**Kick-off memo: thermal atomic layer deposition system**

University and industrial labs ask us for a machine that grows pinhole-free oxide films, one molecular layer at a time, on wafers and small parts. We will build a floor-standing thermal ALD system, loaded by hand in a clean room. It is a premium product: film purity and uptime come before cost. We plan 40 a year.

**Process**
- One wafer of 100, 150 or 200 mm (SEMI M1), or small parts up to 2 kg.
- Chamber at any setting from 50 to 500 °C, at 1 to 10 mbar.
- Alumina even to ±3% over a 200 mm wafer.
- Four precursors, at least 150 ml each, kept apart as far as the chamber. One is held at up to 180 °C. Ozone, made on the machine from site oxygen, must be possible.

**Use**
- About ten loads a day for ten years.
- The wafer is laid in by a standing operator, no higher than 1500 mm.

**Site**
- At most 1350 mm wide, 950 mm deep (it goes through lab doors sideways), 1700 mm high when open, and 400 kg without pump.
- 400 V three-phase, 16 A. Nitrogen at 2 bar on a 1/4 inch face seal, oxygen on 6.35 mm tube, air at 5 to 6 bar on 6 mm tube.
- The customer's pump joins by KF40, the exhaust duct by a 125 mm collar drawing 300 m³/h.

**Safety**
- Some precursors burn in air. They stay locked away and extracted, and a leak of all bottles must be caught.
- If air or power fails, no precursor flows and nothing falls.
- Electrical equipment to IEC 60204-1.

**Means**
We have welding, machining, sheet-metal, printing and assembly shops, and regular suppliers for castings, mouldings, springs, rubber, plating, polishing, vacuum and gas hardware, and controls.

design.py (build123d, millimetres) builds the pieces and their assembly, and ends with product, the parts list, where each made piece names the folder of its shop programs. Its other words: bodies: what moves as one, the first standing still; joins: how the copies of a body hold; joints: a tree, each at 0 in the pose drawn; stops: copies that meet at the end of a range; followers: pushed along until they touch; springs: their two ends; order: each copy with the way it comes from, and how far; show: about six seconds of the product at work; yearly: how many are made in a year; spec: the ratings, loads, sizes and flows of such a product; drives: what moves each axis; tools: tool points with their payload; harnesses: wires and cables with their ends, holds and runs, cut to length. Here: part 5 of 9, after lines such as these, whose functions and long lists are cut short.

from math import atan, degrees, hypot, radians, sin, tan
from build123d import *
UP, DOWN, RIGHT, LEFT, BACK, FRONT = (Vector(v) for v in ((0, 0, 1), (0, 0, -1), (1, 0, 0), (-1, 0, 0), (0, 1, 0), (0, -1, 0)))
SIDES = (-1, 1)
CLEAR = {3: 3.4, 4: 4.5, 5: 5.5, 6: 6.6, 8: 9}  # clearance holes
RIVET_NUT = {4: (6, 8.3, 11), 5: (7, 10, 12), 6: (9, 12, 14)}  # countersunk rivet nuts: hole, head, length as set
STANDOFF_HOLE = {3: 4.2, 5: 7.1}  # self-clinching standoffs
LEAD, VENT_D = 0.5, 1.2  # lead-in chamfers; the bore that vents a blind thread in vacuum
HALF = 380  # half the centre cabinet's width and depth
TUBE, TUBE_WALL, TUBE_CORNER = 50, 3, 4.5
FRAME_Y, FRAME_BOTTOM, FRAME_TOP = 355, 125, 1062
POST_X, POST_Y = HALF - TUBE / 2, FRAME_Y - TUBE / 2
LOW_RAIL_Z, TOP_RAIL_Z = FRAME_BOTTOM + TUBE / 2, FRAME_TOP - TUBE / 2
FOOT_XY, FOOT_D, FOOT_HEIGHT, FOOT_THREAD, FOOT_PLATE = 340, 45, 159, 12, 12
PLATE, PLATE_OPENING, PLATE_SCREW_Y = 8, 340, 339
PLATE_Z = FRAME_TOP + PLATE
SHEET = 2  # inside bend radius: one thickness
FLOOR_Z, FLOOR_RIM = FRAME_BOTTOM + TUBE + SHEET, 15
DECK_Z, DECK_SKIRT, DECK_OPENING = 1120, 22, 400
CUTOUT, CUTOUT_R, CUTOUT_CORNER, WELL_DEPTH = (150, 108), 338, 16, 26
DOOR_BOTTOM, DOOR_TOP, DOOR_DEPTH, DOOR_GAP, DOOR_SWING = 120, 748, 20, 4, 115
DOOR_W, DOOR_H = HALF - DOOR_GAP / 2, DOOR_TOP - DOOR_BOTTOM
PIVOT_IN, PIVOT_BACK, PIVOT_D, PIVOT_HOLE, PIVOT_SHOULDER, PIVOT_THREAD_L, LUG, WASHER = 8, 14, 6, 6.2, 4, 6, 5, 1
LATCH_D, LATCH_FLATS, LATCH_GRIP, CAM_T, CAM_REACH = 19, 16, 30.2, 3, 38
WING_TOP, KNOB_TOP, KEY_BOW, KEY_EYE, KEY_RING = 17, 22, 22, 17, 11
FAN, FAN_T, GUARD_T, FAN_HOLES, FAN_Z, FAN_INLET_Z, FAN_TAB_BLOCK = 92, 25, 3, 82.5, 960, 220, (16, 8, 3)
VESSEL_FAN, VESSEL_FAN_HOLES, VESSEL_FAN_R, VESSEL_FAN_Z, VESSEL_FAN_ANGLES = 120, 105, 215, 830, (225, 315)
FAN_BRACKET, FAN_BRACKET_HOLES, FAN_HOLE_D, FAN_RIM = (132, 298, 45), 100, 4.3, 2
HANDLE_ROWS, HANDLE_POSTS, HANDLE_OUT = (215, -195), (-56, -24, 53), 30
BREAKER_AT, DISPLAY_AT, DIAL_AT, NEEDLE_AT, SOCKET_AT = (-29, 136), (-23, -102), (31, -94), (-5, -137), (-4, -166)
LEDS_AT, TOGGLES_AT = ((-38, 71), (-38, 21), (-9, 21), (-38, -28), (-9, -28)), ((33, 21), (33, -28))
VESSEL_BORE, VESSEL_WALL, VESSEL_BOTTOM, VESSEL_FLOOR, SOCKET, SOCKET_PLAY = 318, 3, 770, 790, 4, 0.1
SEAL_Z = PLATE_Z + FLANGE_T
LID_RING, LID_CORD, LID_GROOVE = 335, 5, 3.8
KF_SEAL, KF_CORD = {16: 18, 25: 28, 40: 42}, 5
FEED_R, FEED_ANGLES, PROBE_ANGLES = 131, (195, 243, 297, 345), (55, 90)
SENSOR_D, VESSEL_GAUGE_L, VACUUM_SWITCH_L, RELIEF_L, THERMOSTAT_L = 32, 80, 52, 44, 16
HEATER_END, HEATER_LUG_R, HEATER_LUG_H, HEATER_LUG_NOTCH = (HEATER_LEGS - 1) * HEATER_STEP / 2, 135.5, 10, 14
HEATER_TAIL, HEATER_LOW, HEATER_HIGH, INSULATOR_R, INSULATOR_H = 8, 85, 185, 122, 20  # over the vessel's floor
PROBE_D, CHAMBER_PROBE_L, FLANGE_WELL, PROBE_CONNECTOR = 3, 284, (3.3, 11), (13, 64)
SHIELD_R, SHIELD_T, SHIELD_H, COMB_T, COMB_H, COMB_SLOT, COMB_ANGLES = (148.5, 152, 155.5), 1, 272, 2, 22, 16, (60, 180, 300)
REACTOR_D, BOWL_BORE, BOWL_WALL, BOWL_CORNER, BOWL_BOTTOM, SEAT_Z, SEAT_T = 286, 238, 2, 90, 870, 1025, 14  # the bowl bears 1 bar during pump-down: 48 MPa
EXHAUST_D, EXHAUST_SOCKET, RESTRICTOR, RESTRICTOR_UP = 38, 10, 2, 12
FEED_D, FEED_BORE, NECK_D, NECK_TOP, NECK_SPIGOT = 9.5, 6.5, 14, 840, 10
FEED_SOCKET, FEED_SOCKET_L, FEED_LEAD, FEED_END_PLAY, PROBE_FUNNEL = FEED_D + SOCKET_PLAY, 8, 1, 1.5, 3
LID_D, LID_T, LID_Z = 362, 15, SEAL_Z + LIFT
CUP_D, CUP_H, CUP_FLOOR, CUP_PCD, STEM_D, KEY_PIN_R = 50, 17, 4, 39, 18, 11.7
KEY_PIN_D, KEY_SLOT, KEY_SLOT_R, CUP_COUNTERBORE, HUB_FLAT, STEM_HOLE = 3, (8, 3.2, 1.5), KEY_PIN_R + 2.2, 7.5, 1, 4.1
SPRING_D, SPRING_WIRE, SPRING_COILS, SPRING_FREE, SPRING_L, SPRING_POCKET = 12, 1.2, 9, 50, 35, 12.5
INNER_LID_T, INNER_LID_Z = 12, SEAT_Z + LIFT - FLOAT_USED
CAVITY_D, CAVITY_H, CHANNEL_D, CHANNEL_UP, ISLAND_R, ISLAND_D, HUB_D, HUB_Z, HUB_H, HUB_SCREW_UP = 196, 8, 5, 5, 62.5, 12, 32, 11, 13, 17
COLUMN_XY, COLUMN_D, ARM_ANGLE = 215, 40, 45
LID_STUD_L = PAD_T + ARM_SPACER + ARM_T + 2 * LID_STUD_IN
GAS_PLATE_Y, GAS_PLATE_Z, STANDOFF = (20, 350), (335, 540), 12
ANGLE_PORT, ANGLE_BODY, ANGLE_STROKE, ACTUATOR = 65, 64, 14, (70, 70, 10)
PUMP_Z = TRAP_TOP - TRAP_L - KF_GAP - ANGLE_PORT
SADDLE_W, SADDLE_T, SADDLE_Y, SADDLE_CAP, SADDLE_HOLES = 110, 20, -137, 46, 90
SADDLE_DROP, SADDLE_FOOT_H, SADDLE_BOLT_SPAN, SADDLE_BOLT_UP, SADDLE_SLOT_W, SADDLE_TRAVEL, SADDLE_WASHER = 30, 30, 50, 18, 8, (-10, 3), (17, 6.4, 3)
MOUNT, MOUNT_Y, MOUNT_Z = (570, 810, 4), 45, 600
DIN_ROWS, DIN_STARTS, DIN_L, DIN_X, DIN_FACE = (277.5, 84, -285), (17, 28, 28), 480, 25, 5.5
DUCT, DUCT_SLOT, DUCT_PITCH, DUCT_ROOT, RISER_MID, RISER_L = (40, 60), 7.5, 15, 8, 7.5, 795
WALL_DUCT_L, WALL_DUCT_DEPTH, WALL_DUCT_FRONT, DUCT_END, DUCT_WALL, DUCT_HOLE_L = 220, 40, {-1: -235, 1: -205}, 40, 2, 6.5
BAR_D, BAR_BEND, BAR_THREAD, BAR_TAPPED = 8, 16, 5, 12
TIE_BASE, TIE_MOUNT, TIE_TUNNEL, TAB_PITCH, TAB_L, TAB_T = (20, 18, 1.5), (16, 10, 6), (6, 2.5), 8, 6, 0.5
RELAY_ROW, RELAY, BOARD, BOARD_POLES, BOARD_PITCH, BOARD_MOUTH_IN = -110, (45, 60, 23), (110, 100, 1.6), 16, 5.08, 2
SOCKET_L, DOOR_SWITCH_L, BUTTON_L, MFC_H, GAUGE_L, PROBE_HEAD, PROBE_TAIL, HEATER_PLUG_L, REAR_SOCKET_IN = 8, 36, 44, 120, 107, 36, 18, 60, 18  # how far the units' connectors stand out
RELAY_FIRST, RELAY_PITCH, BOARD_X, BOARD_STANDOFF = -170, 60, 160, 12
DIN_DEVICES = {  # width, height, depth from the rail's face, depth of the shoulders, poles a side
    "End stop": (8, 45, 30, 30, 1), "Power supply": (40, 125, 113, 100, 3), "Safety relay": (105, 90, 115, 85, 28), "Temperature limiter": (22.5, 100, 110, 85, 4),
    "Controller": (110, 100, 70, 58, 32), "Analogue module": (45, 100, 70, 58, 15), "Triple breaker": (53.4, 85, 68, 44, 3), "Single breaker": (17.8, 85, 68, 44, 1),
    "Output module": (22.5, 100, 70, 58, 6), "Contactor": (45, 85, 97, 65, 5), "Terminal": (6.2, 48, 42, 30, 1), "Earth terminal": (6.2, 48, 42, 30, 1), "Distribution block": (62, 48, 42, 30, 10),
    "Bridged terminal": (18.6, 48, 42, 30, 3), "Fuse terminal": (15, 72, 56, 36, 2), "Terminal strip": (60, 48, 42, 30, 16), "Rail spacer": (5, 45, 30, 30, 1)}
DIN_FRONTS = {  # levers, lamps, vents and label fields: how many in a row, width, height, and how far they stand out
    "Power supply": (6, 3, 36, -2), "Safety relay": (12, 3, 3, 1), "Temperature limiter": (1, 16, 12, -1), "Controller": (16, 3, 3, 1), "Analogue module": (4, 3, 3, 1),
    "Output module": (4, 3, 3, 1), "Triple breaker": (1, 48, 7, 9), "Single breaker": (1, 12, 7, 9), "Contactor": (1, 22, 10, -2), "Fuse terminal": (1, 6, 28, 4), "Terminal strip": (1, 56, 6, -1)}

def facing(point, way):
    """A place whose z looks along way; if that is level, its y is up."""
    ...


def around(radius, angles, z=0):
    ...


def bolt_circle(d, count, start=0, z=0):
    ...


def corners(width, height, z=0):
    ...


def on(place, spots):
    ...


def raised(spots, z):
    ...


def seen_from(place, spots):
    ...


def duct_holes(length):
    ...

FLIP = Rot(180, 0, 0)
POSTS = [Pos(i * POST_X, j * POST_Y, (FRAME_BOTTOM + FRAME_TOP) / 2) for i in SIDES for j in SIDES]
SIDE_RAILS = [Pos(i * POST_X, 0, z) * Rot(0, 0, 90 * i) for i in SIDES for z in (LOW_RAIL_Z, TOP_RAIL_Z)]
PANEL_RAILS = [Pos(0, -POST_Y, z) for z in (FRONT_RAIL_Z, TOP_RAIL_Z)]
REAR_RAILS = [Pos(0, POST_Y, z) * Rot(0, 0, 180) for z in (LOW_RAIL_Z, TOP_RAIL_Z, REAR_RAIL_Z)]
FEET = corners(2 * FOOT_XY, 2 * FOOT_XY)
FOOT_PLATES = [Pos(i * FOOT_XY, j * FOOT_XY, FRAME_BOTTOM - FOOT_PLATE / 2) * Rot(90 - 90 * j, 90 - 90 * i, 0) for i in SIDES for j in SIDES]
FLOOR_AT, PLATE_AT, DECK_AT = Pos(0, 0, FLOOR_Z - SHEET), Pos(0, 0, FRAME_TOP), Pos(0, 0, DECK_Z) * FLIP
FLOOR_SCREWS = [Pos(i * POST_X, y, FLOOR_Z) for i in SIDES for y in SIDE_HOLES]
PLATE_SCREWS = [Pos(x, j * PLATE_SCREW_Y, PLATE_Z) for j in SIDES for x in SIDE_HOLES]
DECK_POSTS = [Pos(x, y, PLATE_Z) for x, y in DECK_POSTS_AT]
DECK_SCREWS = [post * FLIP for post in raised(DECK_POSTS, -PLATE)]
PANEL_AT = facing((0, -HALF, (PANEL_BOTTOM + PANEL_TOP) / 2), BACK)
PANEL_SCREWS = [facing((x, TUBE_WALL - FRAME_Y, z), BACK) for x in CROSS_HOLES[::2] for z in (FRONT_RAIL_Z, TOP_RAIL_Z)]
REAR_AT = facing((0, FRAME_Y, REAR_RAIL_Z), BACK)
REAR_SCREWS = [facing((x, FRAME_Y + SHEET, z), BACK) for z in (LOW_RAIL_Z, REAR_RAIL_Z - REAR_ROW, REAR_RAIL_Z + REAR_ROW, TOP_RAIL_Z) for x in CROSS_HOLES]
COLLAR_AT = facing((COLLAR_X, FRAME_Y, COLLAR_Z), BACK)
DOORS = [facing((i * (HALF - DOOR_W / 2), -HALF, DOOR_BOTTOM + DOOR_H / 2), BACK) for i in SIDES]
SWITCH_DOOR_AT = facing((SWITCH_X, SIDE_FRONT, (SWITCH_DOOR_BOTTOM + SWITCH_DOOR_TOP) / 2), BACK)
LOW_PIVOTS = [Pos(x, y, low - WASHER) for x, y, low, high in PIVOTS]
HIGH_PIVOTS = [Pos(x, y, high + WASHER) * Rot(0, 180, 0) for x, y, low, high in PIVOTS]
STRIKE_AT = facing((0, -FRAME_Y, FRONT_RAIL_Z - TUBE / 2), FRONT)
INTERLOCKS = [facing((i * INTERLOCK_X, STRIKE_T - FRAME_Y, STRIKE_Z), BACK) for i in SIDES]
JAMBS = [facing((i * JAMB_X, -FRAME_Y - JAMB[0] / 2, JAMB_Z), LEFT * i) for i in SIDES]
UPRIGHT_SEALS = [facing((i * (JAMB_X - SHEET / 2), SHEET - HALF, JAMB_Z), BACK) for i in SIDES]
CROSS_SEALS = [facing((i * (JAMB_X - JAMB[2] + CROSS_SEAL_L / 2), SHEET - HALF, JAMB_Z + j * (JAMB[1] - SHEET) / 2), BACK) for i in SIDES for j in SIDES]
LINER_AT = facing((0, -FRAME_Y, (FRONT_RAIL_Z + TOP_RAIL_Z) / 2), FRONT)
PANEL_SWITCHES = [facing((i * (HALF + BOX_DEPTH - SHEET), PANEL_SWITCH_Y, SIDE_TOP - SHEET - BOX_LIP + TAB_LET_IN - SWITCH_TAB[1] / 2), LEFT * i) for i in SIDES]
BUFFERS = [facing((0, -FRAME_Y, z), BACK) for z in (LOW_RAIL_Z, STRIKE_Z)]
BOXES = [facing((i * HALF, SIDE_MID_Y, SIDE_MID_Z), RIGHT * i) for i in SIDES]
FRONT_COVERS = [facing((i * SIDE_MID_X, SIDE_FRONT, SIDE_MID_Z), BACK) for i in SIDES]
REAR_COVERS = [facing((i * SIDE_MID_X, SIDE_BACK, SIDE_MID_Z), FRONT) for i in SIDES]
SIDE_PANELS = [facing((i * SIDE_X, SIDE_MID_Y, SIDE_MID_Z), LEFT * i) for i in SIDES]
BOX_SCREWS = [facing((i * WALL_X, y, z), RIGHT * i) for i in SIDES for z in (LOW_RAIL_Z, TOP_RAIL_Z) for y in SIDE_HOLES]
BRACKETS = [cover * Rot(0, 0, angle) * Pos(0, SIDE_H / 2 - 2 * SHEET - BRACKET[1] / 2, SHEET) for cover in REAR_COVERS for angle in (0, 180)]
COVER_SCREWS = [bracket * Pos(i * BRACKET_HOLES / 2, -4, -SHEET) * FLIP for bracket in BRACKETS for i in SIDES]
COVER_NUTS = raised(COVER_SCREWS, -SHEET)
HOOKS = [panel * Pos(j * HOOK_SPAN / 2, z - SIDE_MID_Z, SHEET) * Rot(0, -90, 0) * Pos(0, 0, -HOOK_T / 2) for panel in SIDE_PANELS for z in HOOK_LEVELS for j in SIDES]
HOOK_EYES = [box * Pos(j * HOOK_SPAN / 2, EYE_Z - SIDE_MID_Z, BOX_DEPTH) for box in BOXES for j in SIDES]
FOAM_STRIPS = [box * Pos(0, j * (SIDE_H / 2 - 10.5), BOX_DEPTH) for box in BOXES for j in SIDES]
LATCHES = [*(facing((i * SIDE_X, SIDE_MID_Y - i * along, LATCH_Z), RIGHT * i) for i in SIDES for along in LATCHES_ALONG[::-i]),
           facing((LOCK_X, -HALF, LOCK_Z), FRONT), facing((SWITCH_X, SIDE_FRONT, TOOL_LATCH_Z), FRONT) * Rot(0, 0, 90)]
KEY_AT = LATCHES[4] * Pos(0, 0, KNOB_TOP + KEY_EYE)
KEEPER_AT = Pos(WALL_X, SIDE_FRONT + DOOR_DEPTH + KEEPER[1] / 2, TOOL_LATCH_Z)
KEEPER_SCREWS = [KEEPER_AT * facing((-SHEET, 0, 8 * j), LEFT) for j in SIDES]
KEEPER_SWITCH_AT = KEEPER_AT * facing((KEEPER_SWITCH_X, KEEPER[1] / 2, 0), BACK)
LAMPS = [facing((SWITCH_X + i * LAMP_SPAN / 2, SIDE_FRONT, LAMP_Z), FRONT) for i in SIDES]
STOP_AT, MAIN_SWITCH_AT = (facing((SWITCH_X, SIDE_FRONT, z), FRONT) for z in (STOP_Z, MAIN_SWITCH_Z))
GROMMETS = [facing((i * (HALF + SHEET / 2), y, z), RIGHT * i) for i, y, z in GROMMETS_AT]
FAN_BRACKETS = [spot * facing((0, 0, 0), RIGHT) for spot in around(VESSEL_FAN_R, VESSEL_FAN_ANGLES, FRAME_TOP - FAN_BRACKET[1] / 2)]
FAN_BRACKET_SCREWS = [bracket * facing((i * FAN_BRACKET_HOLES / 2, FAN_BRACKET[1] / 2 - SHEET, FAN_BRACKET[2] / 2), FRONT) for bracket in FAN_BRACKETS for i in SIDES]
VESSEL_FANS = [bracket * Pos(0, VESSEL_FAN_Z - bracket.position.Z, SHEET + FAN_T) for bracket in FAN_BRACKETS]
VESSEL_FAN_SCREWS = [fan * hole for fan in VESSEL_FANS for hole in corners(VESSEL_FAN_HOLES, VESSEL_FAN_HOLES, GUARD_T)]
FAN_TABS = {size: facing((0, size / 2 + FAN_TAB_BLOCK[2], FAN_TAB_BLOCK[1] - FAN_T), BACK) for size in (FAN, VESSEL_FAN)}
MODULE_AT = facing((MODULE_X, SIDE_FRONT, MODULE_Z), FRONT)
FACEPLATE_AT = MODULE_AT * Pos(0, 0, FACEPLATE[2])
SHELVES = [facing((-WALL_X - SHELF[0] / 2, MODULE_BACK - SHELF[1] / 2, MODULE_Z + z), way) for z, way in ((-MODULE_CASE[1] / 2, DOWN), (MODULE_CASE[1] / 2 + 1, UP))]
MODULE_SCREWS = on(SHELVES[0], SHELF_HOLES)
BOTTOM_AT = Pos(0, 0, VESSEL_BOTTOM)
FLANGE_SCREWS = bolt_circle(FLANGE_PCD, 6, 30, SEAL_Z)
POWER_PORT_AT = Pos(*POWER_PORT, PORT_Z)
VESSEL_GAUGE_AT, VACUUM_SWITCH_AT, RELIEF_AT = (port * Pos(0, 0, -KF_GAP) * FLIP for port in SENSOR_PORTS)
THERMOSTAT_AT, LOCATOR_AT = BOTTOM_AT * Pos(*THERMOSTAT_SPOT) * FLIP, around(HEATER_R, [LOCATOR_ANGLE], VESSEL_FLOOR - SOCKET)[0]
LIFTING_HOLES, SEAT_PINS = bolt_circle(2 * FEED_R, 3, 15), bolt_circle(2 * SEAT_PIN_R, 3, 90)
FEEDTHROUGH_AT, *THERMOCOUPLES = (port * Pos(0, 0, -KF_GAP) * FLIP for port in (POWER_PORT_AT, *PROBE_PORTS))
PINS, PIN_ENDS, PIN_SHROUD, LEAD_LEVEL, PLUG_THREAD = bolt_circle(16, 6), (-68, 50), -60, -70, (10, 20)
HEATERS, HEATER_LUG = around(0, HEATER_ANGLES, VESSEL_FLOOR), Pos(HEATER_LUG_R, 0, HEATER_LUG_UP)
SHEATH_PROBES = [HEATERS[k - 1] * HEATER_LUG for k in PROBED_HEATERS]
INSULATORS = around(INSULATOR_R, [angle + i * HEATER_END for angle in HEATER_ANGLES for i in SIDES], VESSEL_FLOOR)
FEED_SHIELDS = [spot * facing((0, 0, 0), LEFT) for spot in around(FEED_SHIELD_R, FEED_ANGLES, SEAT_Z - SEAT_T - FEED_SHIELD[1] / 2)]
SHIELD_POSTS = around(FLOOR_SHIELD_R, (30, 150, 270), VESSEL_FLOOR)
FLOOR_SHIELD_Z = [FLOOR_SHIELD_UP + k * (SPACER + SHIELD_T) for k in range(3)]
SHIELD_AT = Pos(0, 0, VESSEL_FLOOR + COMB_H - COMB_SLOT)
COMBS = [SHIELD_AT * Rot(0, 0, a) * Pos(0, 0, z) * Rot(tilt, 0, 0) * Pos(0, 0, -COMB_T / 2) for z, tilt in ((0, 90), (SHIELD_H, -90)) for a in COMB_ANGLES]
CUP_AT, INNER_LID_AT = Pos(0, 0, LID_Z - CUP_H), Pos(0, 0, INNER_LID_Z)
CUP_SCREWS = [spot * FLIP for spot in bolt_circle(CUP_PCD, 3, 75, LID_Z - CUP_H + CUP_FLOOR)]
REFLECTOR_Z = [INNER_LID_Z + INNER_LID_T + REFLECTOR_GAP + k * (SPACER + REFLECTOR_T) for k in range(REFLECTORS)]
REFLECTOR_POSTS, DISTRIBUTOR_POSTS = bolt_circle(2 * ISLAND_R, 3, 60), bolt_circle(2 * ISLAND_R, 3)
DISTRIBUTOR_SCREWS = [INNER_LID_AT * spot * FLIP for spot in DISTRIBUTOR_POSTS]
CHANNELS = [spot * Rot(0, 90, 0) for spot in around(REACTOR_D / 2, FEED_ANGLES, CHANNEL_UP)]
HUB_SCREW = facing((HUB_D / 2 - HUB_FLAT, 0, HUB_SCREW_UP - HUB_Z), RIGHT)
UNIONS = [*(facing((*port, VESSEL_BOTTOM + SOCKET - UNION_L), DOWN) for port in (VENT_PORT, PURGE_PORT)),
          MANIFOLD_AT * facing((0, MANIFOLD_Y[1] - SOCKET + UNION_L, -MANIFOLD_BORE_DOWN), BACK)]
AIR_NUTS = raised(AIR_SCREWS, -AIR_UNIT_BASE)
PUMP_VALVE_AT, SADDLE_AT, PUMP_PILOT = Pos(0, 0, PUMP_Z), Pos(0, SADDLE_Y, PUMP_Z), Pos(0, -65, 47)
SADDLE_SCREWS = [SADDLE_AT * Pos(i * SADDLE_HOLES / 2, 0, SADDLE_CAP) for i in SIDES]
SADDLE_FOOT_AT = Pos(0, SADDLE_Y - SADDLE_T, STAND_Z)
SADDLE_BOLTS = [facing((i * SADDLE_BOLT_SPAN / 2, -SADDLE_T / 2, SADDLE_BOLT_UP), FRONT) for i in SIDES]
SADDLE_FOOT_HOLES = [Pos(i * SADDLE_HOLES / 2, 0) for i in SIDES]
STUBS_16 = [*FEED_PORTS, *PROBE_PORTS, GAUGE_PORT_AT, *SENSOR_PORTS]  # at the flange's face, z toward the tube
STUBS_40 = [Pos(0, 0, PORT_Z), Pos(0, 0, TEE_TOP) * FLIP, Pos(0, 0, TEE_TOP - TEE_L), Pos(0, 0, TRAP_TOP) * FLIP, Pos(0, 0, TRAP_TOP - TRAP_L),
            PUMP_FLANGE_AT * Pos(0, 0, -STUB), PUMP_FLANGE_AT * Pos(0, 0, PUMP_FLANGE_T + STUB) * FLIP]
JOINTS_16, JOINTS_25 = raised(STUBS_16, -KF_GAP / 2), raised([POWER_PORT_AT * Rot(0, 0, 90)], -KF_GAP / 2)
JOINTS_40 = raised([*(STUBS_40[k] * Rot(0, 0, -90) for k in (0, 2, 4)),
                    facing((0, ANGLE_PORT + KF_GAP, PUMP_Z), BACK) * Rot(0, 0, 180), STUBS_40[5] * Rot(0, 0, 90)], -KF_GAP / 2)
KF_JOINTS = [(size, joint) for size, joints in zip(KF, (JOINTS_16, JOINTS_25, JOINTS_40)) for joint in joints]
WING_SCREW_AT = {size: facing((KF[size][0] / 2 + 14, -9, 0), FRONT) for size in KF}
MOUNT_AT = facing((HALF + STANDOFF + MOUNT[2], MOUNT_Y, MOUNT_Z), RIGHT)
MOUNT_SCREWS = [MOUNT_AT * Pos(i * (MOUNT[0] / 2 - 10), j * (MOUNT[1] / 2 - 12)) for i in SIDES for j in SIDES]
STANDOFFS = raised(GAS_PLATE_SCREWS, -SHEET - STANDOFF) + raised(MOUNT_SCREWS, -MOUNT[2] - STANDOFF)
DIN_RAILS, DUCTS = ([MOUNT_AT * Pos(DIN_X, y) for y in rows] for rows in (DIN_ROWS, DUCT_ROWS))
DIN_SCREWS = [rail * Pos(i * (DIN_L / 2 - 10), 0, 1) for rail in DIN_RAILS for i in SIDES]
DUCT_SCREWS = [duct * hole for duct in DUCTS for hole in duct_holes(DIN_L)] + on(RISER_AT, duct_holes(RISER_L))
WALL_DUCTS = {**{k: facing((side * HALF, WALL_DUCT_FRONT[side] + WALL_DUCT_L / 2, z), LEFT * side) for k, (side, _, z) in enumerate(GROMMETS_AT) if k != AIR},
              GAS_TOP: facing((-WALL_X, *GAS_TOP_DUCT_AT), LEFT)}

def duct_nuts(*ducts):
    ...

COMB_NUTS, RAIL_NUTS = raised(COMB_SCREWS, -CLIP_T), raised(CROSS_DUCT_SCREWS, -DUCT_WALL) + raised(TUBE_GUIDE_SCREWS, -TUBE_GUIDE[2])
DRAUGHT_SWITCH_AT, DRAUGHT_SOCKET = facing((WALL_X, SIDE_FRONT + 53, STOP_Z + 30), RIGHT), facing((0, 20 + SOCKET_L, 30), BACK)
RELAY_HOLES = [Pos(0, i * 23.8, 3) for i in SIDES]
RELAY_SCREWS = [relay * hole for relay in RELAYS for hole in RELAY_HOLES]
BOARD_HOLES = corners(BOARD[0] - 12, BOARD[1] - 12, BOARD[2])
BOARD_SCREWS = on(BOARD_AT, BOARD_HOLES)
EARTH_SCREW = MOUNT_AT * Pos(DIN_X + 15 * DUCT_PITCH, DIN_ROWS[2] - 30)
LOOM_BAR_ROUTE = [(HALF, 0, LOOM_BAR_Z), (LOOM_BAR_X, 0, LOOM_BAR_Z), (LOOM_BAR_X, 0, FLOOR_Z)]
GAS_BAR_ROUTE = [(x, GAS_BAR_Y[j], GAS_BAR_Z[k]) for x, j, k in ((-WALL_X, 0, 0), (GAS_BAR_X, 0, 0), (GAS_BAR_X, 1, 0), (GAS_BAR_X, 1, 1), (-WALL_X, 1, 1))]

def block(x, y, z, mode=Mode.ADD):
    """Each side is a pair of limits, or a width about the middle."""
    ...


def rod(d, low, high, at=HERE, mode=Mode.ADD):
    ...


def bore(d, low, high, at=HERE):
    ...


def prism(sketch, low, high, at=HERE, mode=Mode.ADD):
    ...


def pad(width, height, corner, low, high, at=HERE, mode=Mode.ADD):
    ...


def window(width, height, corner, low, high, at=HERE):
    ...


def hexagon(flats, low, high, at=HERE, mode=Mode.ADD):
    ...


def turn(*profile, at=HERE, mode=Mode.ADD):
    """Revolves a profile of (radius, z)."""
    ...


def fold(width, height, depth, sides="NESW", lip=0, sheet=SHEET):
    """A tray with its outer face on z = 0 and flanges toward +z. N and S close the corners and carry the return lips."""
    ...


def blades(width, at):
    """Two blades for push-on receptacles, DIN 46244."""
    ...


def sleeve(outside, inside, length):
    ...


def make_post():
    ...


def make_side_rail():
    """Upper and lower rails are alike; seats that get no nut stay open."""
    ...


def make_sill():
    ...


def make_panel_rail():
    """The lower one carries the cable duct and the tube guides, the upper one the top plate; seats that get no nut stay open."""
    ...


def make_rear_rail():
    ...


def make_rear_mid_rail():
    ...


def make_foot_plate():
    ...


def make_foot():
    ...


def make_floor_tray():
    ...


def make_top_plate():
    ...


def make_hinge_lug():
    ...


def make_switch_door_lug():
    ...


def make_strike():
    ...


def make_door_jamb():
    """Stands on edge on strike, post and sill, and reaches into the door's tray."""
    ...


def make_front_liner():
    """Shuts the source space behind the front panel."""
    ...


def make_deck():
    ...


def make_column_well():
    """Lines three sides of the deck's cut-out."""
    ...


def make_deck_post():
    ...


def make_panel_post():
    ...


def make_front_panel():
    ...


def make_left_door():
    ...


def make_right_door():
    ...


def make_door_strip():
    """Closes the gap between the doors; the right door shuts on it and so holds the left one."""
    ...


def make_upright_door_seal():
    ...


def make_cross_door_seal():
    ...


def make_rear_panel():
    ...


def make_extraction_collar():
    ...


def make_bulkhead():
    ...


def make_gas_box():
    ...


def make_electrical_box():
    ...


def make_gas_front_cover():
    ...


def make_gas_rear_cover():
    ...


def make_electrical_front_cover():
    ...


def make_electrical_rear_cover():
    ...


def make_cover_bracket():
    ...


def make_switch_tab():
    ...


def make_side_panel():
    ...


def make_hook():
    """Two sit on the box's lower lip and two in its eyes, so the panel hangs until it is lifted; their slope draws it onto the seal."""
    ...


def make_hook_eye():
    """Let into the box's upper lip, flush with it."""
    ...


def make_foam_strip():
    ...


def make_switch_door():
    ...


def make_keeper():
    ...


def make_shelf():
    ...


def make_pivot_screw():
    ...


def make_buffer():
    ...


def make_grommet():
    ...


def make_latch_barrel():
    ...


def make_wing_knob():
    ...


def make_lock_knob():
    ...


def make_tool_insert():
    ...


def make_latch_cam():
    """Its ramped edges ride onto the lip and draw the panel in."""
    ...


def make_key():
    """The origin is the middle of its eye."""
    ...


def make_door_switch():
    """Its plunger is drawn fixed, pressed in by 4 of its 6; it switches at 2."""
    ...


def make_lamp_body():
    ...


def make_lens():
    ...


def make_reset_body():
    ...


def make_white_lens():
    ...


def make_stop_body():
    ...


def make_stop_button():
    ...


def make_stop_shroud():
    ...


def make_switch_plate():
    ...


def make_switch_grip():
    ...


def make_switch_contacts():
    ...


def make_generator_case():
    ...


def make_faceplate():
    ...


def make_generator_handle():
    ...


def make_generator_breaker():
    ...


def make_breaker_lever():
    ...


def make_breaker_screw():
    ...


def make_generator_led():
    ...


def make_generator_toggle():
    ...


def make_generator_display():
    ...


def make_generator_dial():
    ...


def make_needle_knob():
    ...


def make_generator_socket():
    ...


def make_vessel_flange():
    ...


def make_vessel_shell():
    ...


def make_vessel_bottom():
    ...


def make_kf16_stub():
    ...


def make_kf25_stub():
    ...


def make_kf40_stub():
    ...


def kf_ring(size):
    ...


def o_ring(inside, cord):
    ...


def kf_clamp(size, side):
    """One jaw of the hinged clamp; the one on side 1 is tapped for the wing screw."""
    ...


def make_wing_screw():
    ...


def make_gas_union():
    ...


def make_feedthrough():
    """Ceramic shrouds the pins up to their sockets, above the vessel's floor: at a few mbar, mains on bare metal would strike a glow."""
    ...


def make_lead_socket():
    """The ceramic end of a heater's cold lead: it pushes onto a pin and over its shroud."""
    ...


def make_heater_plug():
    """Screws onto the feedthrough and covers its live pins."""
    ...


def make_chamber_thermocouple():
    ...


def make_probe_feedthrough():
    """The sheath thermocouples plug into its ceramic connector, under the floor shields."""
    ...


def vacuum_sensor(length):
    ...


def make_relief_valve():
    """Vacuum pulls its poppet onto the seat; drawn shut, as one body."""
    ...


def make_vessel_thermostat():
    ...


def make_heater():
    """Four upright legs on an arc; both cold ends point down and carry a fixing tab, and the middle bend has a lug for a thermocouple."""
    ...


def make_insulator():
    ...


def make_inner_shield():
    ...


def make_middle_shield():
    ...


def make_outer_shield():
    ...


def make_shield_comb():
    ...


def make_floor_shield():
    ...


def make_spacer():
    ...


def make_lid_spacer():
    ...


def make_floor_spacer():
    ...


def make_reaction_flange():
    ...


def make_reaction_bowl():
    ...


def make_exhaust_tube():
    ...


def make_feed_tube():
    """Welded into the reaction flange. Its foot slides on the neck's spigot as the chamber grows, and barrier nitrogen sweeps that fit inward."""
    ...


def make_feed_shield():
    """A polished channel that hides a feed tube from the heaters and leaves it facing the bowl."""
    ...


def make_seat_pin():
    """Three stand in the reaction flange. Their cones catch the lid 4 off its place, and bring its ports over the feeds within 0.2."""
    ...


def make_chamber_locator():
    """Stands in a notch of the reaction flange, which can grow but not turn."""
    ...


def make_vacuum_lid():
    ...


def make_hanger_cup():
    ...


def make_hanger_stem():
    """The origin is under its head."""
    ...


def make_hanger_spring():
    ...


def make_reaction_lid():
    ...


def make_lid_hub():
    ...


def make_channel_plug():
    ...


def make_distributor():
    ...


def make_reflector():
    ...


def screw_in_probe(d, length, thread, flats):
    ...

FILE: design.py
def make_saddle():
    with BuildPart() as saddle:
        block(SADDLE_W, SADDLE_T, (FLOOR_Z + SADDLE_DROP - PUMP_Z, -0.5))
        window(*ACTUATOR, -SADDLE_T, SADDLE_T, [facing((0, 0, 0), BACK)])
        bore(6, -SADDLE_CAP - 18, 0, seen_from(SADDLE_AT, SADDLE_SCREWS))
        bore(6, -2 * SADDLE_T, 0, seen_from(SADDLE_AT, on(SADDLE_FOOT_AT, SADDLE_BOLTS)))
    return saddle.part


def make_saddle_foot():
    """The saddle is bolted to its slots where the hanging exhaust puts it, and slides down with the pump valve to free the trap."""
    low, high = SADDLE_TRAVEL
    with BuildSketch() as slot:
        SlotCenterPoint((0, (low + high) / 2), (0, high), SADDLE_SLOT_W)
    with BuildPart() as foot:
        block(SADDLE_W, SADDLE_T, (0, SADDLE_FOOT_H))
        prism(slot.sketch, -SADDLE_T, 0, SADDLE_BOLTS, Mode.SUBTRACT)
        bore(6, 0, 18, SADDLE_FOOT_HOLES)
    return foot.part


def make_saddle_cap():
    with BuildPart() as cap:
        block(SADDLE_W, SADDLE_T, (0.5, SADDLE_CAP))
        window(*ACTUATOR, -SADDLE_T, SADDLE_T, [facing((0, 0, 0), BACK)])
        bore(CLEAR[6], -SADDLE_CAP, 0, seen_from(SADDLE_AT, SADDLE_SCREWS))
    return cap.part


# Electrics

def make_mounting_plate():
    width, height, thick = MOUNT
    with BuildPart() as plate:
        pad(width, height, 4, -thick, 0)
        bore(CLEAR[5], -thick, 0, seen_from(MOUNT_AT, MOUNT_SCREWS))
        bore(4, -8, 0, seen_from(MOUNT_AT, DIN_SCREWS + DUCT_SCREWS + RELAY_SCREWS))
        bore(STANDOFF_HOLE[3], -BOARD[2] - BOARD_STANDOFF, 0, seen_from(MOUNT_AT, BOARD_SCREWS))
        bore(5, -thick, 0, seen_from(MOUNT_AT, [EARTH_SCREW]))
    return plate.part


def make_din_rail():
    with BuildPart() as rail:  # EN 60715, 35 x 7.5
        block(DIN_L, 27, (0, 7.5))
        block(DIN_L, 35, (6.5, 7.5))
        block(DIN_L, 25, (1, 7.5), Mode.SUBTRACT)
        bore(CLEAR[4], -1, 0, seen_from(DIN_RAILS[0], DIN_SCREWS[:2]))
    return rail.part


def mouths(width, height, level, poles):
    """Where the wires enter a device: its lower row, then its upper."""
    return [[facing(((k + 0.5) * width / poles - width / 2, j * height / 2, level), BACK * j) for k in range(poles)] for j in SIDES]


def din_mouths(name):
    width, height, _, shoulder, poles = DIN_DEVICES[name]
    return mouths(width, height, DIN_FACE + min(shoulder / 2, 36), poles)


SWITCH_MOUTHS, RELAY_MOUTHS, BOARD_MOUTHS = mouths(42, 54, -42, 3), mouths(56, RELAY[1], 15, 2), mouths(BOARD_POLES * BOARD_PITCH, BOARD[1] - 2 * BOARD_MOUTH_IN, 5, BOARD_POLES)


def din_device(name):
    width, height, depth, shoulder, poles = DIN_DEVICES[name]
    count, across, high, proud = DIN_FRONTS.get(name, (poles, 4, 10, -1))
    entries, screws = sum(din_mouths(name), []), sum(mouths(width, height - 12, DIN_FACE + shoulder, poles), [])
    with BuildPart() as device:
        block(width, height, (0, DIN_FACE + shoulder))
        block(width, min(45, height / 2), (0, DIN_FACE + depth))
        block(width, 32, (0, DIN_FACE), Mode.SUBTRACT)
        block(width, 35.2, (DIN_FACE - 1.2, DIN_FACE), Mode.SUBTRACT)
        bore(min(4, 0.7 * width / poles), -8, 0, entries)
        bore(min(6, width / poles - 2), -4, 0, [Pos(screw.position) for screw in screws])
        with GridLocations(width / (count + 1), 0, count, 1):
            block(across, high, (DIN_FACE + depth, DIN_FACE + depth + proud), Mode.ADD if proud > 0 else Mode.SUBTRACT)
    return device.part


def duct(length, depth=DUCT[1], gaps=()):
    """Its fingers are broken out at the gaps, where whole looms pass."""
    width = DUCT[0]
    with BuildPart() as trunk:
        block(length, width, (0, depth))
        block(length, width - 2 * DUCT_WALL, (DUCT_WALL, depth), Mode.SUBTRACT)
        with GridLocations(DUCT_PITCH, 0, 2 * int(length / DUCT_PITCH / 2 - 0.5) + 1, 1):
            block(DUCT_SLOT, width, (DUCT_ROOT, depth), Mode.SUBTRACT)
        for gap in gaps:
            with Locations(gap):
                block(width, width, (DUCT_WALL, depth), Mode.SUBTRACT)
        window(DUCT_HOLE_L, CLEAR[4], 2, -DUCT_WALL, 0, duct_holes(length))
    return trunk.part


def duct_cover(length, depth=DUCT[1]):
    with BuildPart() as cover:
        block(length, DUCT[0] + 3, (depth - 4, depth + 1.5))
        block(length, DUCT[0], (0, depth), Mode.SUBTRACT)
    return cover.part


def lacing_bar(route):
    """A rod through these corners, to which looms are tied; its origin is the first. Both ends are tapped."""
    points = [Vector(corner) - Vector(route[0]) for corner in route]
    with BuildPart() as bar:
        with BuildLine() as path:
            FilletPolyline(*points, radius=BAR_BEND)
        with BuildSketch(Plane(origin=(0, 0, 0), z_dir=points[1])):
            Circle(BAR_D / 2)
        sweep(path=path.wire())
        bore(BAR_THREAD, -BAR_TAPPED, 0, [facing(end, (end - before).normalized()) for end, before in (points[:2], points[:-3:-1])])
    return bar.part


def make_loom_bar():
    return lacing_bar(LOOM_BAR_ROUTE)


def make_gas_loom_bar():
    return lacing_bar(GAS_BAR_ROUTE)


def make_tie_mount():
    length, width, height = TIE_MOUNT
    with BuildPart() as saddle:
        block(*TIE_BASE[:2], (0, TIE_BASE[2]))
        block(length, width, (0, height))
        with Locations((0, 0, height / 2)):
            block(TIE_TUNNEL[0], width, TIE_TUNNEL[1], Mode.SUBTRACT)
    return saddle.part


def make_draught_switch():
    """Its nipple reaches through the wall and senses the extraction's draught in the source space."""
    with BuildPart() as switch:
        rod(10, -14, 0)
        hexagon(17, 0, 6)
        rod(54, 6, 22)
        pad(34, 40, 4, 22, 38)
        rod(8, -SOCKET_L, 0, [DRAUGHT_SOCKET])  # M8 connector
        bore(4, -14, 6)
    return switch.part


def make_solid_state_relay():
    with BuildPart() as relay:
        pad(*RELAY[:2], 2, 0, RELAY[2])
        window(11, 20, 4, 0, 20, [hole * Pos(0, hole.position.Y / 6) for hole in RELAY_HOLES])
        bore(CLEAR[4], -3, 0, RELAY_HOLES)
        bore(8, RELAY[2] - 4, RELAY[2], corners(28, 44))
        bore(4, -8, 0, sum(RELAY_MOUTHS, []))
    return relay.part


def make_interface_board():
    with BuildPart() as board:
        block(*BOARD[:2], (0, BOARD[2]))
        bore(3.2, -BOARD[2], 0, BOARD_HOLES)
    return board.part


def axial_fan(size, holes):
    hub, throat = 0.35 * size, size - 2 * FAN_RIM
    with BuildPart() as fan:
        pad(size, size, 5, -FAN_T, 0)
        bore(throat, -FAN_T, 0)
        rod(hub, -FAN_T, -1)
        with Locations(*(spot * Rot(35, 0, 0) for spot in bolt_circle((hub + throat) / 2 - 4, 7, 0, -11))):
            Box((throat - hub) / 2 + 1, 20, 1.2)
        with PolarLocations(0, 2, angular_range=180):
            block(size - FAN_RIM, 4, (-FAN_T, 3 - FAN_T))
        bore(FAN_HOLE_D, -FAN_T, 0, corners(holes, holes))
        pad(*FAN_TAB_BLOCK[:2], 1, -FAN_TAB_BLOCK[2], 0, [FAN_TABS[size]])
        blades(2.8, FAN_TABS[size])
    return fan.part


def fan_guard(size, holes):
    with BuildPart() as guard:
        with BuildSketch():
            RectangleRounded(size, size, 5)
            for radius in range(size // 2 - 3, 10, -7):
                Circle(radius, mode=Mode.SUBTRACT)
                Circle(radius - 5)
            for angle in (45, 135):
                Rectangle(size, 3, rotation=angle)
        extrude(amount=GUARD_T)
        bore(CLEAR[4], 0, GUARD_T, corners(holes, holes))
    return guard.part


def make_fan_bracket():
    """Hangs from the top plate; its two upper corners are welded shut."""
    with BuildPart() as bracket:
        fold(*FAN_BRACKET, "NEW")
        bore(VESSEL_FAN - 2 * FAN_RIM, -FAN_T - SHEET, -FAN_T, seen_from(FAN_BRACKETS[0], VESSEL_FANS[:1]))
        bore(CLEAR[4], -GUARD_T - FAN_T - SHEET, 0, seen_from(FAN_BRACKETS[0], VESSEL_FAN_SCREWS[:4]))
        bore(CLEAR[5], -SHEET, 0, seen_from(FAN_BRACKETS[0], FAN_BRACKET_SCREWS[:2]))
    return bracket.part


def make_mains_gland():
    with BuildPart() as gland:
        rod(20, -14, 0)
        hexagon(24, 0, 18)
        turn((0, 18), (11.5, 18), (9, 26), (0, 26))
        bore(13, -14, 26)
    return gland.part


def make_rear_socket():
    with BuildPart() as socket:
        rod(20, -REAR_SOCKET_IN, 0)
        rod(12, -REAR_SOCKET_IN - SOCKET_L, -REAR_SOCKET_IN)  # M12 connector
        rod(26, 0, 3)
        rod(20, 3, 14)
        bore(16, 4, 14)
    return socket.part


# Standard fasteners

def vented(screw):
    """A screw for vacuum, drilled along its axis so that no air is trapped under it."""
    with BuildPart() as drilled:
        add(screw)
        bore(VENT_D, screw.bounding_box().min.Z, screw.bounding_box().max.Z)
    return drilled.part


def cap_screw(d, length):
    head, key = {3: (5.5, 2.5), 4: (7, 3), 5: (8.5, 4), 6: (10, 5), 8: (13, 6)}[d]
    with BuildPart() as screw:  # ISO 4762
        turn((0, -length), (d / 2 - 0.5, -length), (d / 2, 0.5 - length), (d / 2, 0), (head / 2, 0), (head / 2, 0.9 * d), (0.45 * head, d), (0, d))
        hexagon(key, 0.45 * d, d, mode=Mode.SUBTRACT)
    return screw.part


def button_screw(d, length):
    head, key = {4: (7.6, 2.5), 5: (9.5, 3), 6: (10.5, 4)}[d]
    high = 0.55 * d
    with BuildPart() as screw:  # ISO 7380
        with BuildSketch(Plane.XZ):
            with BuildLine():
                Polyline((0.6 * key, high), (0, high), (0, -length), (d / 2 - 0.5, -length), (d / 2, 0.5 - length), (d / 2, 0), (head / 2, 0), (head / 2, 0.15 * high))
                RadiusArc((0.6 * key, high), (head / 2, 0.15 * high), 0.6 * head)
            make_face()
        revolve(axis=Axis.Z)
        hexagon(key, 0.4 * high, high, mode=Mode.SUBTRACT)
    return screw.part


def sunk_screw(d, length):
    with BuildPart() as screw:  # ISO 10642
        turn((0, -length), (d / 2 - 0.5, -length), (d / 2, 0.5 - length), (d / 2, -0.62 * d), (1.12 * d, 0), (0, 0))
        hexagon(0.625 * d, -0.45 * d, 0, mode=Mode.SUBTRACT)
    return screw.part


def hex_nut(d, flats, height):
    with BuildPart() as nut:
        hexagon(flats, 0, height)
        bore(d, 0, height)
    return nut.part


def rivet_nut(d):
    """The collar that its neck folds into behind the wall is left off."""
    hole, head, length = RIVET_NUT[d]
    with BuildPart() as nut:
        turn((d / 2, 0), (head / 2, 0), (hole / 2, (hole - head) / 2), (hole / 2, -length), (d / 2, -length))
        bore((hole + d) / 2, d + 1 - length, 0)
    return nut.part


def make_fan_nut():
    with BuildPart() as nut:  # ISO 10511 M4
        hexagon(7, 0, 3.2)
        turn((0, 3.2), (3.3, 3.2), (2.8, 5), (0, 5))
        bore(4, 0, 5)
    return nut.part


def make_dome_nut():
    with BuildPart() as nut:  # DIN 1587 M8
        rod(12.3, 0, 16)
        fillet(nut.edges().sort_by(Axis.Z)[-1], 5.9)
        hexagon(13, 0, 6.4)
        bore(8, 0, 9.6)
    return nut.part

def make_earth_stud():
    with BuildPart() as stud:  # the ring lug seats on the flange
        rod(13, 0, 1)
        rod(5, 1, 12)
    return stud.part


def make_lid_stud():
    with BuildPart() as stud:
        rod(8, -LID_STUD_L, 0)
    return stud.part


def dowel_pin(d, length):
    with BuildPart() as pin:  # ISO 2338 m6
        rod(d, 0, length)
        chamfer(pin.edges().filter_by(GeomType.CIRCLE), d / 10)
    return pin.part


def each(places, piece):
    return [place * piece for place in places]


if __name__ == "__main__":
    assembly = Compound(children=[
        *each(POSTS, make_post()),  # Post
        *each(SIDE_RAILS, make_side_rail()),  # Side rail
        Pos(0, -POST_Y, LOW_RAIL_Z) * make_sill(),  # Sill-1
        *each(PANEL_RAILS, make_panel_rail()),  # Panel rail
        *each(REAR_RAILS[:2], make_rear_rail()),  # Rear rail
        REAR_RAILS[2] * make_rear_mid_rail(),  # Rear mid rail-1
        *each(FOOT_PLATES, make_foot_plate()),  # Foot plate
        *each(FEET, make_foot()),  # Foot
        *each(raised(FEET, FRAME_BOTTOM - FOOT_PLATE - 10.8), hex_nut(12, 18, 10.8)),  # Foot nut
        *each(LOW_PIVOTS[:2] + HIGH_PIVOTS[:2], make_hinge_lug()),  # Hinge lug
        STRIKE_AT * make_strike(),  # Strike-1
        *each(JAMBS, make_door_jamb()),  # Door jamb
        LINER_AT * make_front_liner(),  # Front liner-1
        FLOOR_AT * make_floor_tray(),  # Floor tray-1
        *each(FLOOR_SCREWS, button_screw(6, 16)),  # Floor screw
        PLATE_AT * make_top_plate(),  # Top plate-1
        *each(PLATE_SCREWS, sunk_screw(6, 25)),  # Plate screw
        *each(raised(BOX_SCREWS + FLOOR_SCREWS, -SHEET) + raised(PLATE_SCREWS, -PLATE), rivet_nut(6)),  # Frame nut
        *each(raised(REAR_SCREWS, -SHEET), rivet_nut(5)),  # Rear nut

        DECK_AT * make_deck(),  # Deck-1
        around(CUTOUT_R, [ARM_ANGLE], DECK_Z - SHEET)[0] * make_column_well(),  # Column well-1
        *each(DECK_POSTS, make_deck_post()),  # Deck post
        *each(DECK_SCREWS, cap_screw(6, 20)),  # Deck screw
        PANEL_AT * make_front_panel(),  # Front panel-1
        *each([spot * FLIP for spot in raised(PANEL_SCREWS, -TUBE_WALL)], make_panel_post()),  # Panel post
        *each(PANEL_SCREWS, cap_screw(6, 12)),  # Panel screw
        DOORS[0] * make_left_door(),  # Left door-1
        DOORS[1] * make_right_door(),  # Right door-1
        facing((0, DOOR_DEPTH - HALF, DOOR_BOTTOM + DOOR_H / 2), BACK) * make_door_strip(),  # Door strip-1
        *each(UPRIGHT_SEALS, make_upright_door_seal()),  # Upright door seal
        *each(CROSS_SEALS, make_cross_door_seal()),  # Cross door seal
        *each(LOW_PIVOTS + HIGH_PIVOTS, make_pivot_screw()),  # Pivot screw
        *each(LOW_PIVOTS, sleeve(12, PIVOT_HOLE, WASHER)),  # Pivot washer
        *each(BUFFERS, make_buffer()),  # Buffer
        *each([INTERLOCKS[1], *PANEL_SWITCHES, KEEPER_SWITCH_AT, INTERLOCKS[0]], make_door_switch()),  # Door switch
        *each(PANEL_SWITCHES, make_switch_tab()),  # Switch tab
        REAR_AT * make_rear_panel(),  # Rear panel-1
        COLLAR_AT * make_extraction_collar(),  # Extraction collar-1
        REAR_AT * make_bulkhead(),  # Bulkhead-1
        *each(REAR_SCREWS, button_screw(5, 16)),  # Rear screw

        BOXES[0] * make_gas_box(),  # Gas box-1
        FRONT_COVERS[0] * make_gas_front_cover(),  # Gas front cover-1
        REAR_COVERS[0] * make_gas_rear_cover(),  # Gas rear cover-1
        BOXES[1] * make_electrical_box(),  # Electrical box-1
        FRONT_COVERS[1] * make_electrical_front_cover(),  # Electrical front cover-1
        REAR_COVERS[1] * make_electrical_rear_cover(),  # Electrical rear cover-1
        *each(BRACKETS, make_cover_bracket()),  # Cover bracket
        *each(COVER_SCREWS, button_screw(4, 12)),  # Cover screw
        *each(COVER_NUTS + AIR_NUTS + COMB_NUTS + RAIL_NUTS, rivet_nut(4)),  # Sheet nut
        *each(duct_nuts(*WALL_DUCTS), rivet_nut(4)),  # Duct nut
        *each(BOX_SCREWS, button_screw(6, 16)),  # Box screw
        *each(STANDOFFS, sleeve(STANDOFF_HOLE[5], 5, STANDOFF)),  # Standoff
        *each(GROMMETS, make_grommet()),  # Grommet
        *each(SHELVES, make_shelf()),  # Shelf
        *each(SIDE_PANELS, make_side_panel()),  # Side panel
        *each(HOOKS, make_hook()),  # Hook
        *each(HOOK_EYES, make_hook_eye()),  # Hook eye
        *each(FOAM_STRIPS, make_foam_strip()),  # Foam strip
        SWITCH_DOOR_AT * make_switch_door(),  # Switch door-1
        *each([LOW_PIVOTS[2], HIGH_PIVOTS[2]], make_switch_door_lug()),  # Switch door lug
        KEEPER_AT * make_keeper(),  # Keeper-1
        *each(KEEPER_SCREWS, button_screw(4, 10)),  # Keeper screw

        *each(LATCHES, make_latch_barrel()),  # Latch barrel
        *each(raised(LATCHES, -SHEET - 4), hex_nut(LATCH_D, 24, 4)),  # Latch nut
        *each(LATCHES[2:4], make_wing_knob()),  # Wing knob
        *each([LATCHES[4], *LATCHES[:2]], make_lock_knob()),  # Lock knob
        LATCHES[5] * make_tool_insert(),  # Tool insert-1
        *each(raised(LATCHES, -LATCH_GRIP), make_latch_cam()),  # Latch cam
        *each([latch * FLIP for latch in raised(LATCHES, -LATCH_GRIP - CAM_T)], button_screw(5, 8)),  # Cam screw
        *each([KEY_AT, KEY_AT * Pos(0, -2 * KEY_RING - 3.2) * Rot(-90, 0, 0)], make_key()),  # Key
        KEY_AT * Pos(0, -KEY_RING - 1.6) * o_ring(2 * KEY_RING - 1.6, 1.6),  # Key ring-1
        LAMPS[0] * make_lamp_body(),  # Lamp body-1
        LAMPS[1] * make_reset_body(),  # Reset body-1
        LAMPS[0] * make_lens(),  # Amber lens-1
        LAMPS[1] * make_white_lens(),  # White lens-1
        STOP_AT * make_stop_body(),  # Stop body-1
        STOP_AT * make_stop_button(),  # Stop button-1
        STOP_AT * make_stop_shroud(),  # Stop shroud-1
        *each(raised([*LAMPS, STOP_AT], -SHEET - 6), hex_nut(22, 27, 6)),  # Button nut
        MAIN_SWITCH_AT * make_switch_plate(),  # Switch plate-1
        MAIN_SWITCH_AT * make_switch_grip(),  # Switch grip-1
        MAIN_SWITCH_AT * make_switch_contacts(),  # Switch contacts-1

        MODULE_AT * make_generator_case(),  # Generator case-1
        MODULE_AT * make_faceplate(),  # Faceplate-1
        *each([FACEPLATE_AT * Pos(0, y) for y in HANDLE_ROWS], make_generator_handle()),  # Generator handle
        FACEPLATE_AT * Pos(*BREAKER_AT) * make_generator_breaker(),  # Generator breaker-1
        FACEPLATE_AT * Pos(*BREAKER_AT) * make_breaker_lever(),  # Breaker lever-1
        *each(on(FACEPLATE_AT * Pos(*BREAKER_AT), corners(48, 21)), make_breaker_screw()),  # Breaker screw
        *each([FACEPLATE_AT * Pos(*spot) for spot in LEDS_AT], make_generator_led()),  # Generator led
        *each([FACEPLATE_AT * Pos(*spot) for spot in TOGGLES_AT], make_generator_toggle()),  # Generator toggle
        FACEPLATE_AT * Pos(*DISPLAY_AT) * make_generator_display(),  # Generator display-1
        FACEPLATE_AT * Pos(*DIAL_AT) * make_generator_dial(),  # Generator dial-1
        FACEPLATE_AT * Pos(*NEEDLE_AT) * make_needle_knob(),  # Needle knob-1
        FACEPLATE_AT * Pos(*SOCKET_AT) * make_generator_socket(),  # Generator socket-1
        *each(MODULE_SCREWS, button_screw(5, 10)),  # Generator screw

        Pos(0, 0, PLATE_Z) * make_vessel_flange(),  # Vessel flange-1
        Pos(0, 0, VESSEL_FLOOR - SOCKET) * make_vessel_shell(),  # Vessel shell-1
        BOTTOM_AT * make_vessel_bottom(),  # Vessel bottom-1
        *each(FLANGE_SCREWS, cap_screw(8, 35)),  # Flange screw
        Pos(0, 0, SEAL_Z - LID_GROOVE + LID_CORD / 2) * o_ring(LID_RING, LID_CORD),  # Lid seal-1
        *each(STUBS_16, make_kf16_stub()),  # KF16 stub
        POWER_PORT_AT * make_kf25_stub(),  # KF25 stub-1
        *each(STUBS_40, make_kf40_stub()),  # KF40 stub
        *each(JOINTS_16, kf_ring(16)),  # KF16 ring
        *each(JOINTS_25, kf_ring(25)),  # KF25 ring
        *each(JOINTS_40, kf_ring(40)),  # KF40 ring
        *each(JOINTS_16, o_ring(KF_SEAL[16], KF_CORD)),  # KF16 seal
        *each(JOINTS_25, o_ring(KF_SEAL[25], KF_CORD)),  # KF25 seal
        *each(JOINTS_40, o_ring(KF_SEAL[40], KF_CORD)),  # KF40 seal
        *each(JOINTS_16, kf_clamp(16, 1)),  # KF16 clamp
        *each(JOINTS_16, kf_clamp(16, -1)),  # KF16 jaw
        *each(JOINTS_25, kf_clamp(25, 1)),  # KF25 clamp
        *each(JOINTS_25, kf_clamp(25, -1)),  # KF25 jaw
        *each(JOINTS_40, kf_clamp(40, 1)),  # KF40 clamp
        *each(JOINTS_40, kf_clamp(40, -1)),  # KF40 jaw
        *each([joint * WING_SCREW_AT[size] for size, joint in KF_JOINTS], make_wing_screw()),  # Wing screw
        *each(UNIONS, make_gas_union()),  # Gas union
        FEEDTHROUGH_AT * make_feedthrough(),  # Feedthrough-1
        FEEDTHROUGH_AT * make_heater_plug(),  # Heater plug-1
        *each(on(FEEDTHROUGH_AT, PINS), make_lead_socket()),  # Lead socket
        THERMOCOUPLES[0] * make_chamber_thermocouple(),  # Chamber thermocouple-1
        THERMOCOUPLES[1] * make_probe_feedthrough(),  # Probe feedthrough-1
        *each(SHEATH_PROBES, screw_in_probe(PROBE_D, HEATER_LUG_H - 1, 4, 6)),  # Sheath thermocouple
        VESSEL_GAUGE_AT * vacuum_sensor(VESSEL_GAUGE_L),  # Vessel gauge-1
        VACUUM_SWITCH_AT * vacuum_sensor(VACUUM_SWITCH_L),  # Vacuum switch-1
        RELIEF_AT * make_relief_valve(),  # Relief valve-1
        THERMOSTAT_AT * make_vessel_thermostat(),  # Vessel thermostat-1
        *each(HEATERS, make_heater()),  # Heater
        *each(INSULATORS, make_insulator()),  # Insulator
        *each(raised(INSULATORS, INSULATOR_H + 2), vented(button_screw(4, 8))),  # Insulator screw
        SHIELD_AT * make_inner_shield(),  # Inner shield-1
        SHIELD_AT * make_middle_shield(),  # Middle shield-1
        SHIELD_AT * make_outer_shield(),  # Outer shield-1
        *each(COMBS, make_shield_comb()),  # Shield comb
        *each([Pos(0, 0, VESSEL_FLOOR + z) for z in FLOOR_SHIELD_Z], make_floor_shield()),  # Floor shield
        *each(SHIELD_POSTS, make_floor_spacer()),  # Floor spacer
        *each([post for z in FLOOR_SHIELD_Z[:-1] for post in raised(SHIELD_POSTS, z + SHIELD_T)], make_spacer()),  # Spacer
        *each(raised(SHIELD_POSTS, FLOOR_SHIELD_Z[-1] + SHIELD_T), vented(cap_screw(4, 45))),  # Shield screw
        Pos(0, 0, SEAT_Z - SEAT_T) * make_reaction_flange(),  # Reaction flange-1
        Pos(0, 0, BOWL_BOTTOM) * make_reaction_bowl(),  # Reaction bowl-1
        Pos(0, 0, VESSEL_FLOOR - EXHAUST_SOCKET) * make_exhaust_tube(),  # Exhaust tube-1
        *each(around(FEED_R, FEED_ANGLES, NECK_TOP + FEED_END_PLAY), make_feed_tube()),  # Feed tube
        *each(FEED_SHIELDS, make_feed_shield()),  # Feed shield
        *each(raised(SEAT_PINS, SEAT_Z), make_seat_pin()),  # Seat pin
        LOCATOR_AT * make_chamber_locator(),  # Chamber locator-1

        Pos(0, 0, LID_Z) * make_vacuum_lid(),  # Vacuum lid-1
        CUP_AT * make_hanger_cup(),  # Hanger cup-1
        *each(CUP_SCREWS, vented(cap_screw(4, 20))),  # Cup screw
        CUP_AT * Pos(KEY_PIN_R, 0) * dowel_pin(KEY_PIN_D, 16),  # Key pin-1
        CUP_AT * Pos(0, 0, CUP_FLOOR) * make_hanger_stem(),  # Hanger stem-1
        Pos(0, 0, LID_Z - SPRING_L) * make_hanger_spring(),  # Hanger spring-1
        INNER_LID_AT * Pos(0, 0, HUB_Z) * HUB_SCREW * vented(cap_screw(4, 30)),  # Hub screw-1
        INNER_LID_AT * make_reaction_lid(),  # Reaction lid-1
        INNER_LID_AT * Pos(0, 0, HUB_Z) * make_lid_hub(),  # Lid hub-1
        *each(on(INNER_LID_AT, CHANNELS), make_channel_plug()),  # Channel plug
        INNER_LID_AT * make_distributor(),  # Distributor-1
        *each(DISTRIBUTOR_SCREWS, vented(button_screw(4, 6))),  # Distributor screw
        *each([Pos(0, 0, z) for z in REFLECTOR_Z], make_reflector()),  # Reflector
        *each(raised(REFLECTOR_POSTS, INNER_LID_Z + INNER_LID_T), make_lid_spacer()),  # Lid spacer
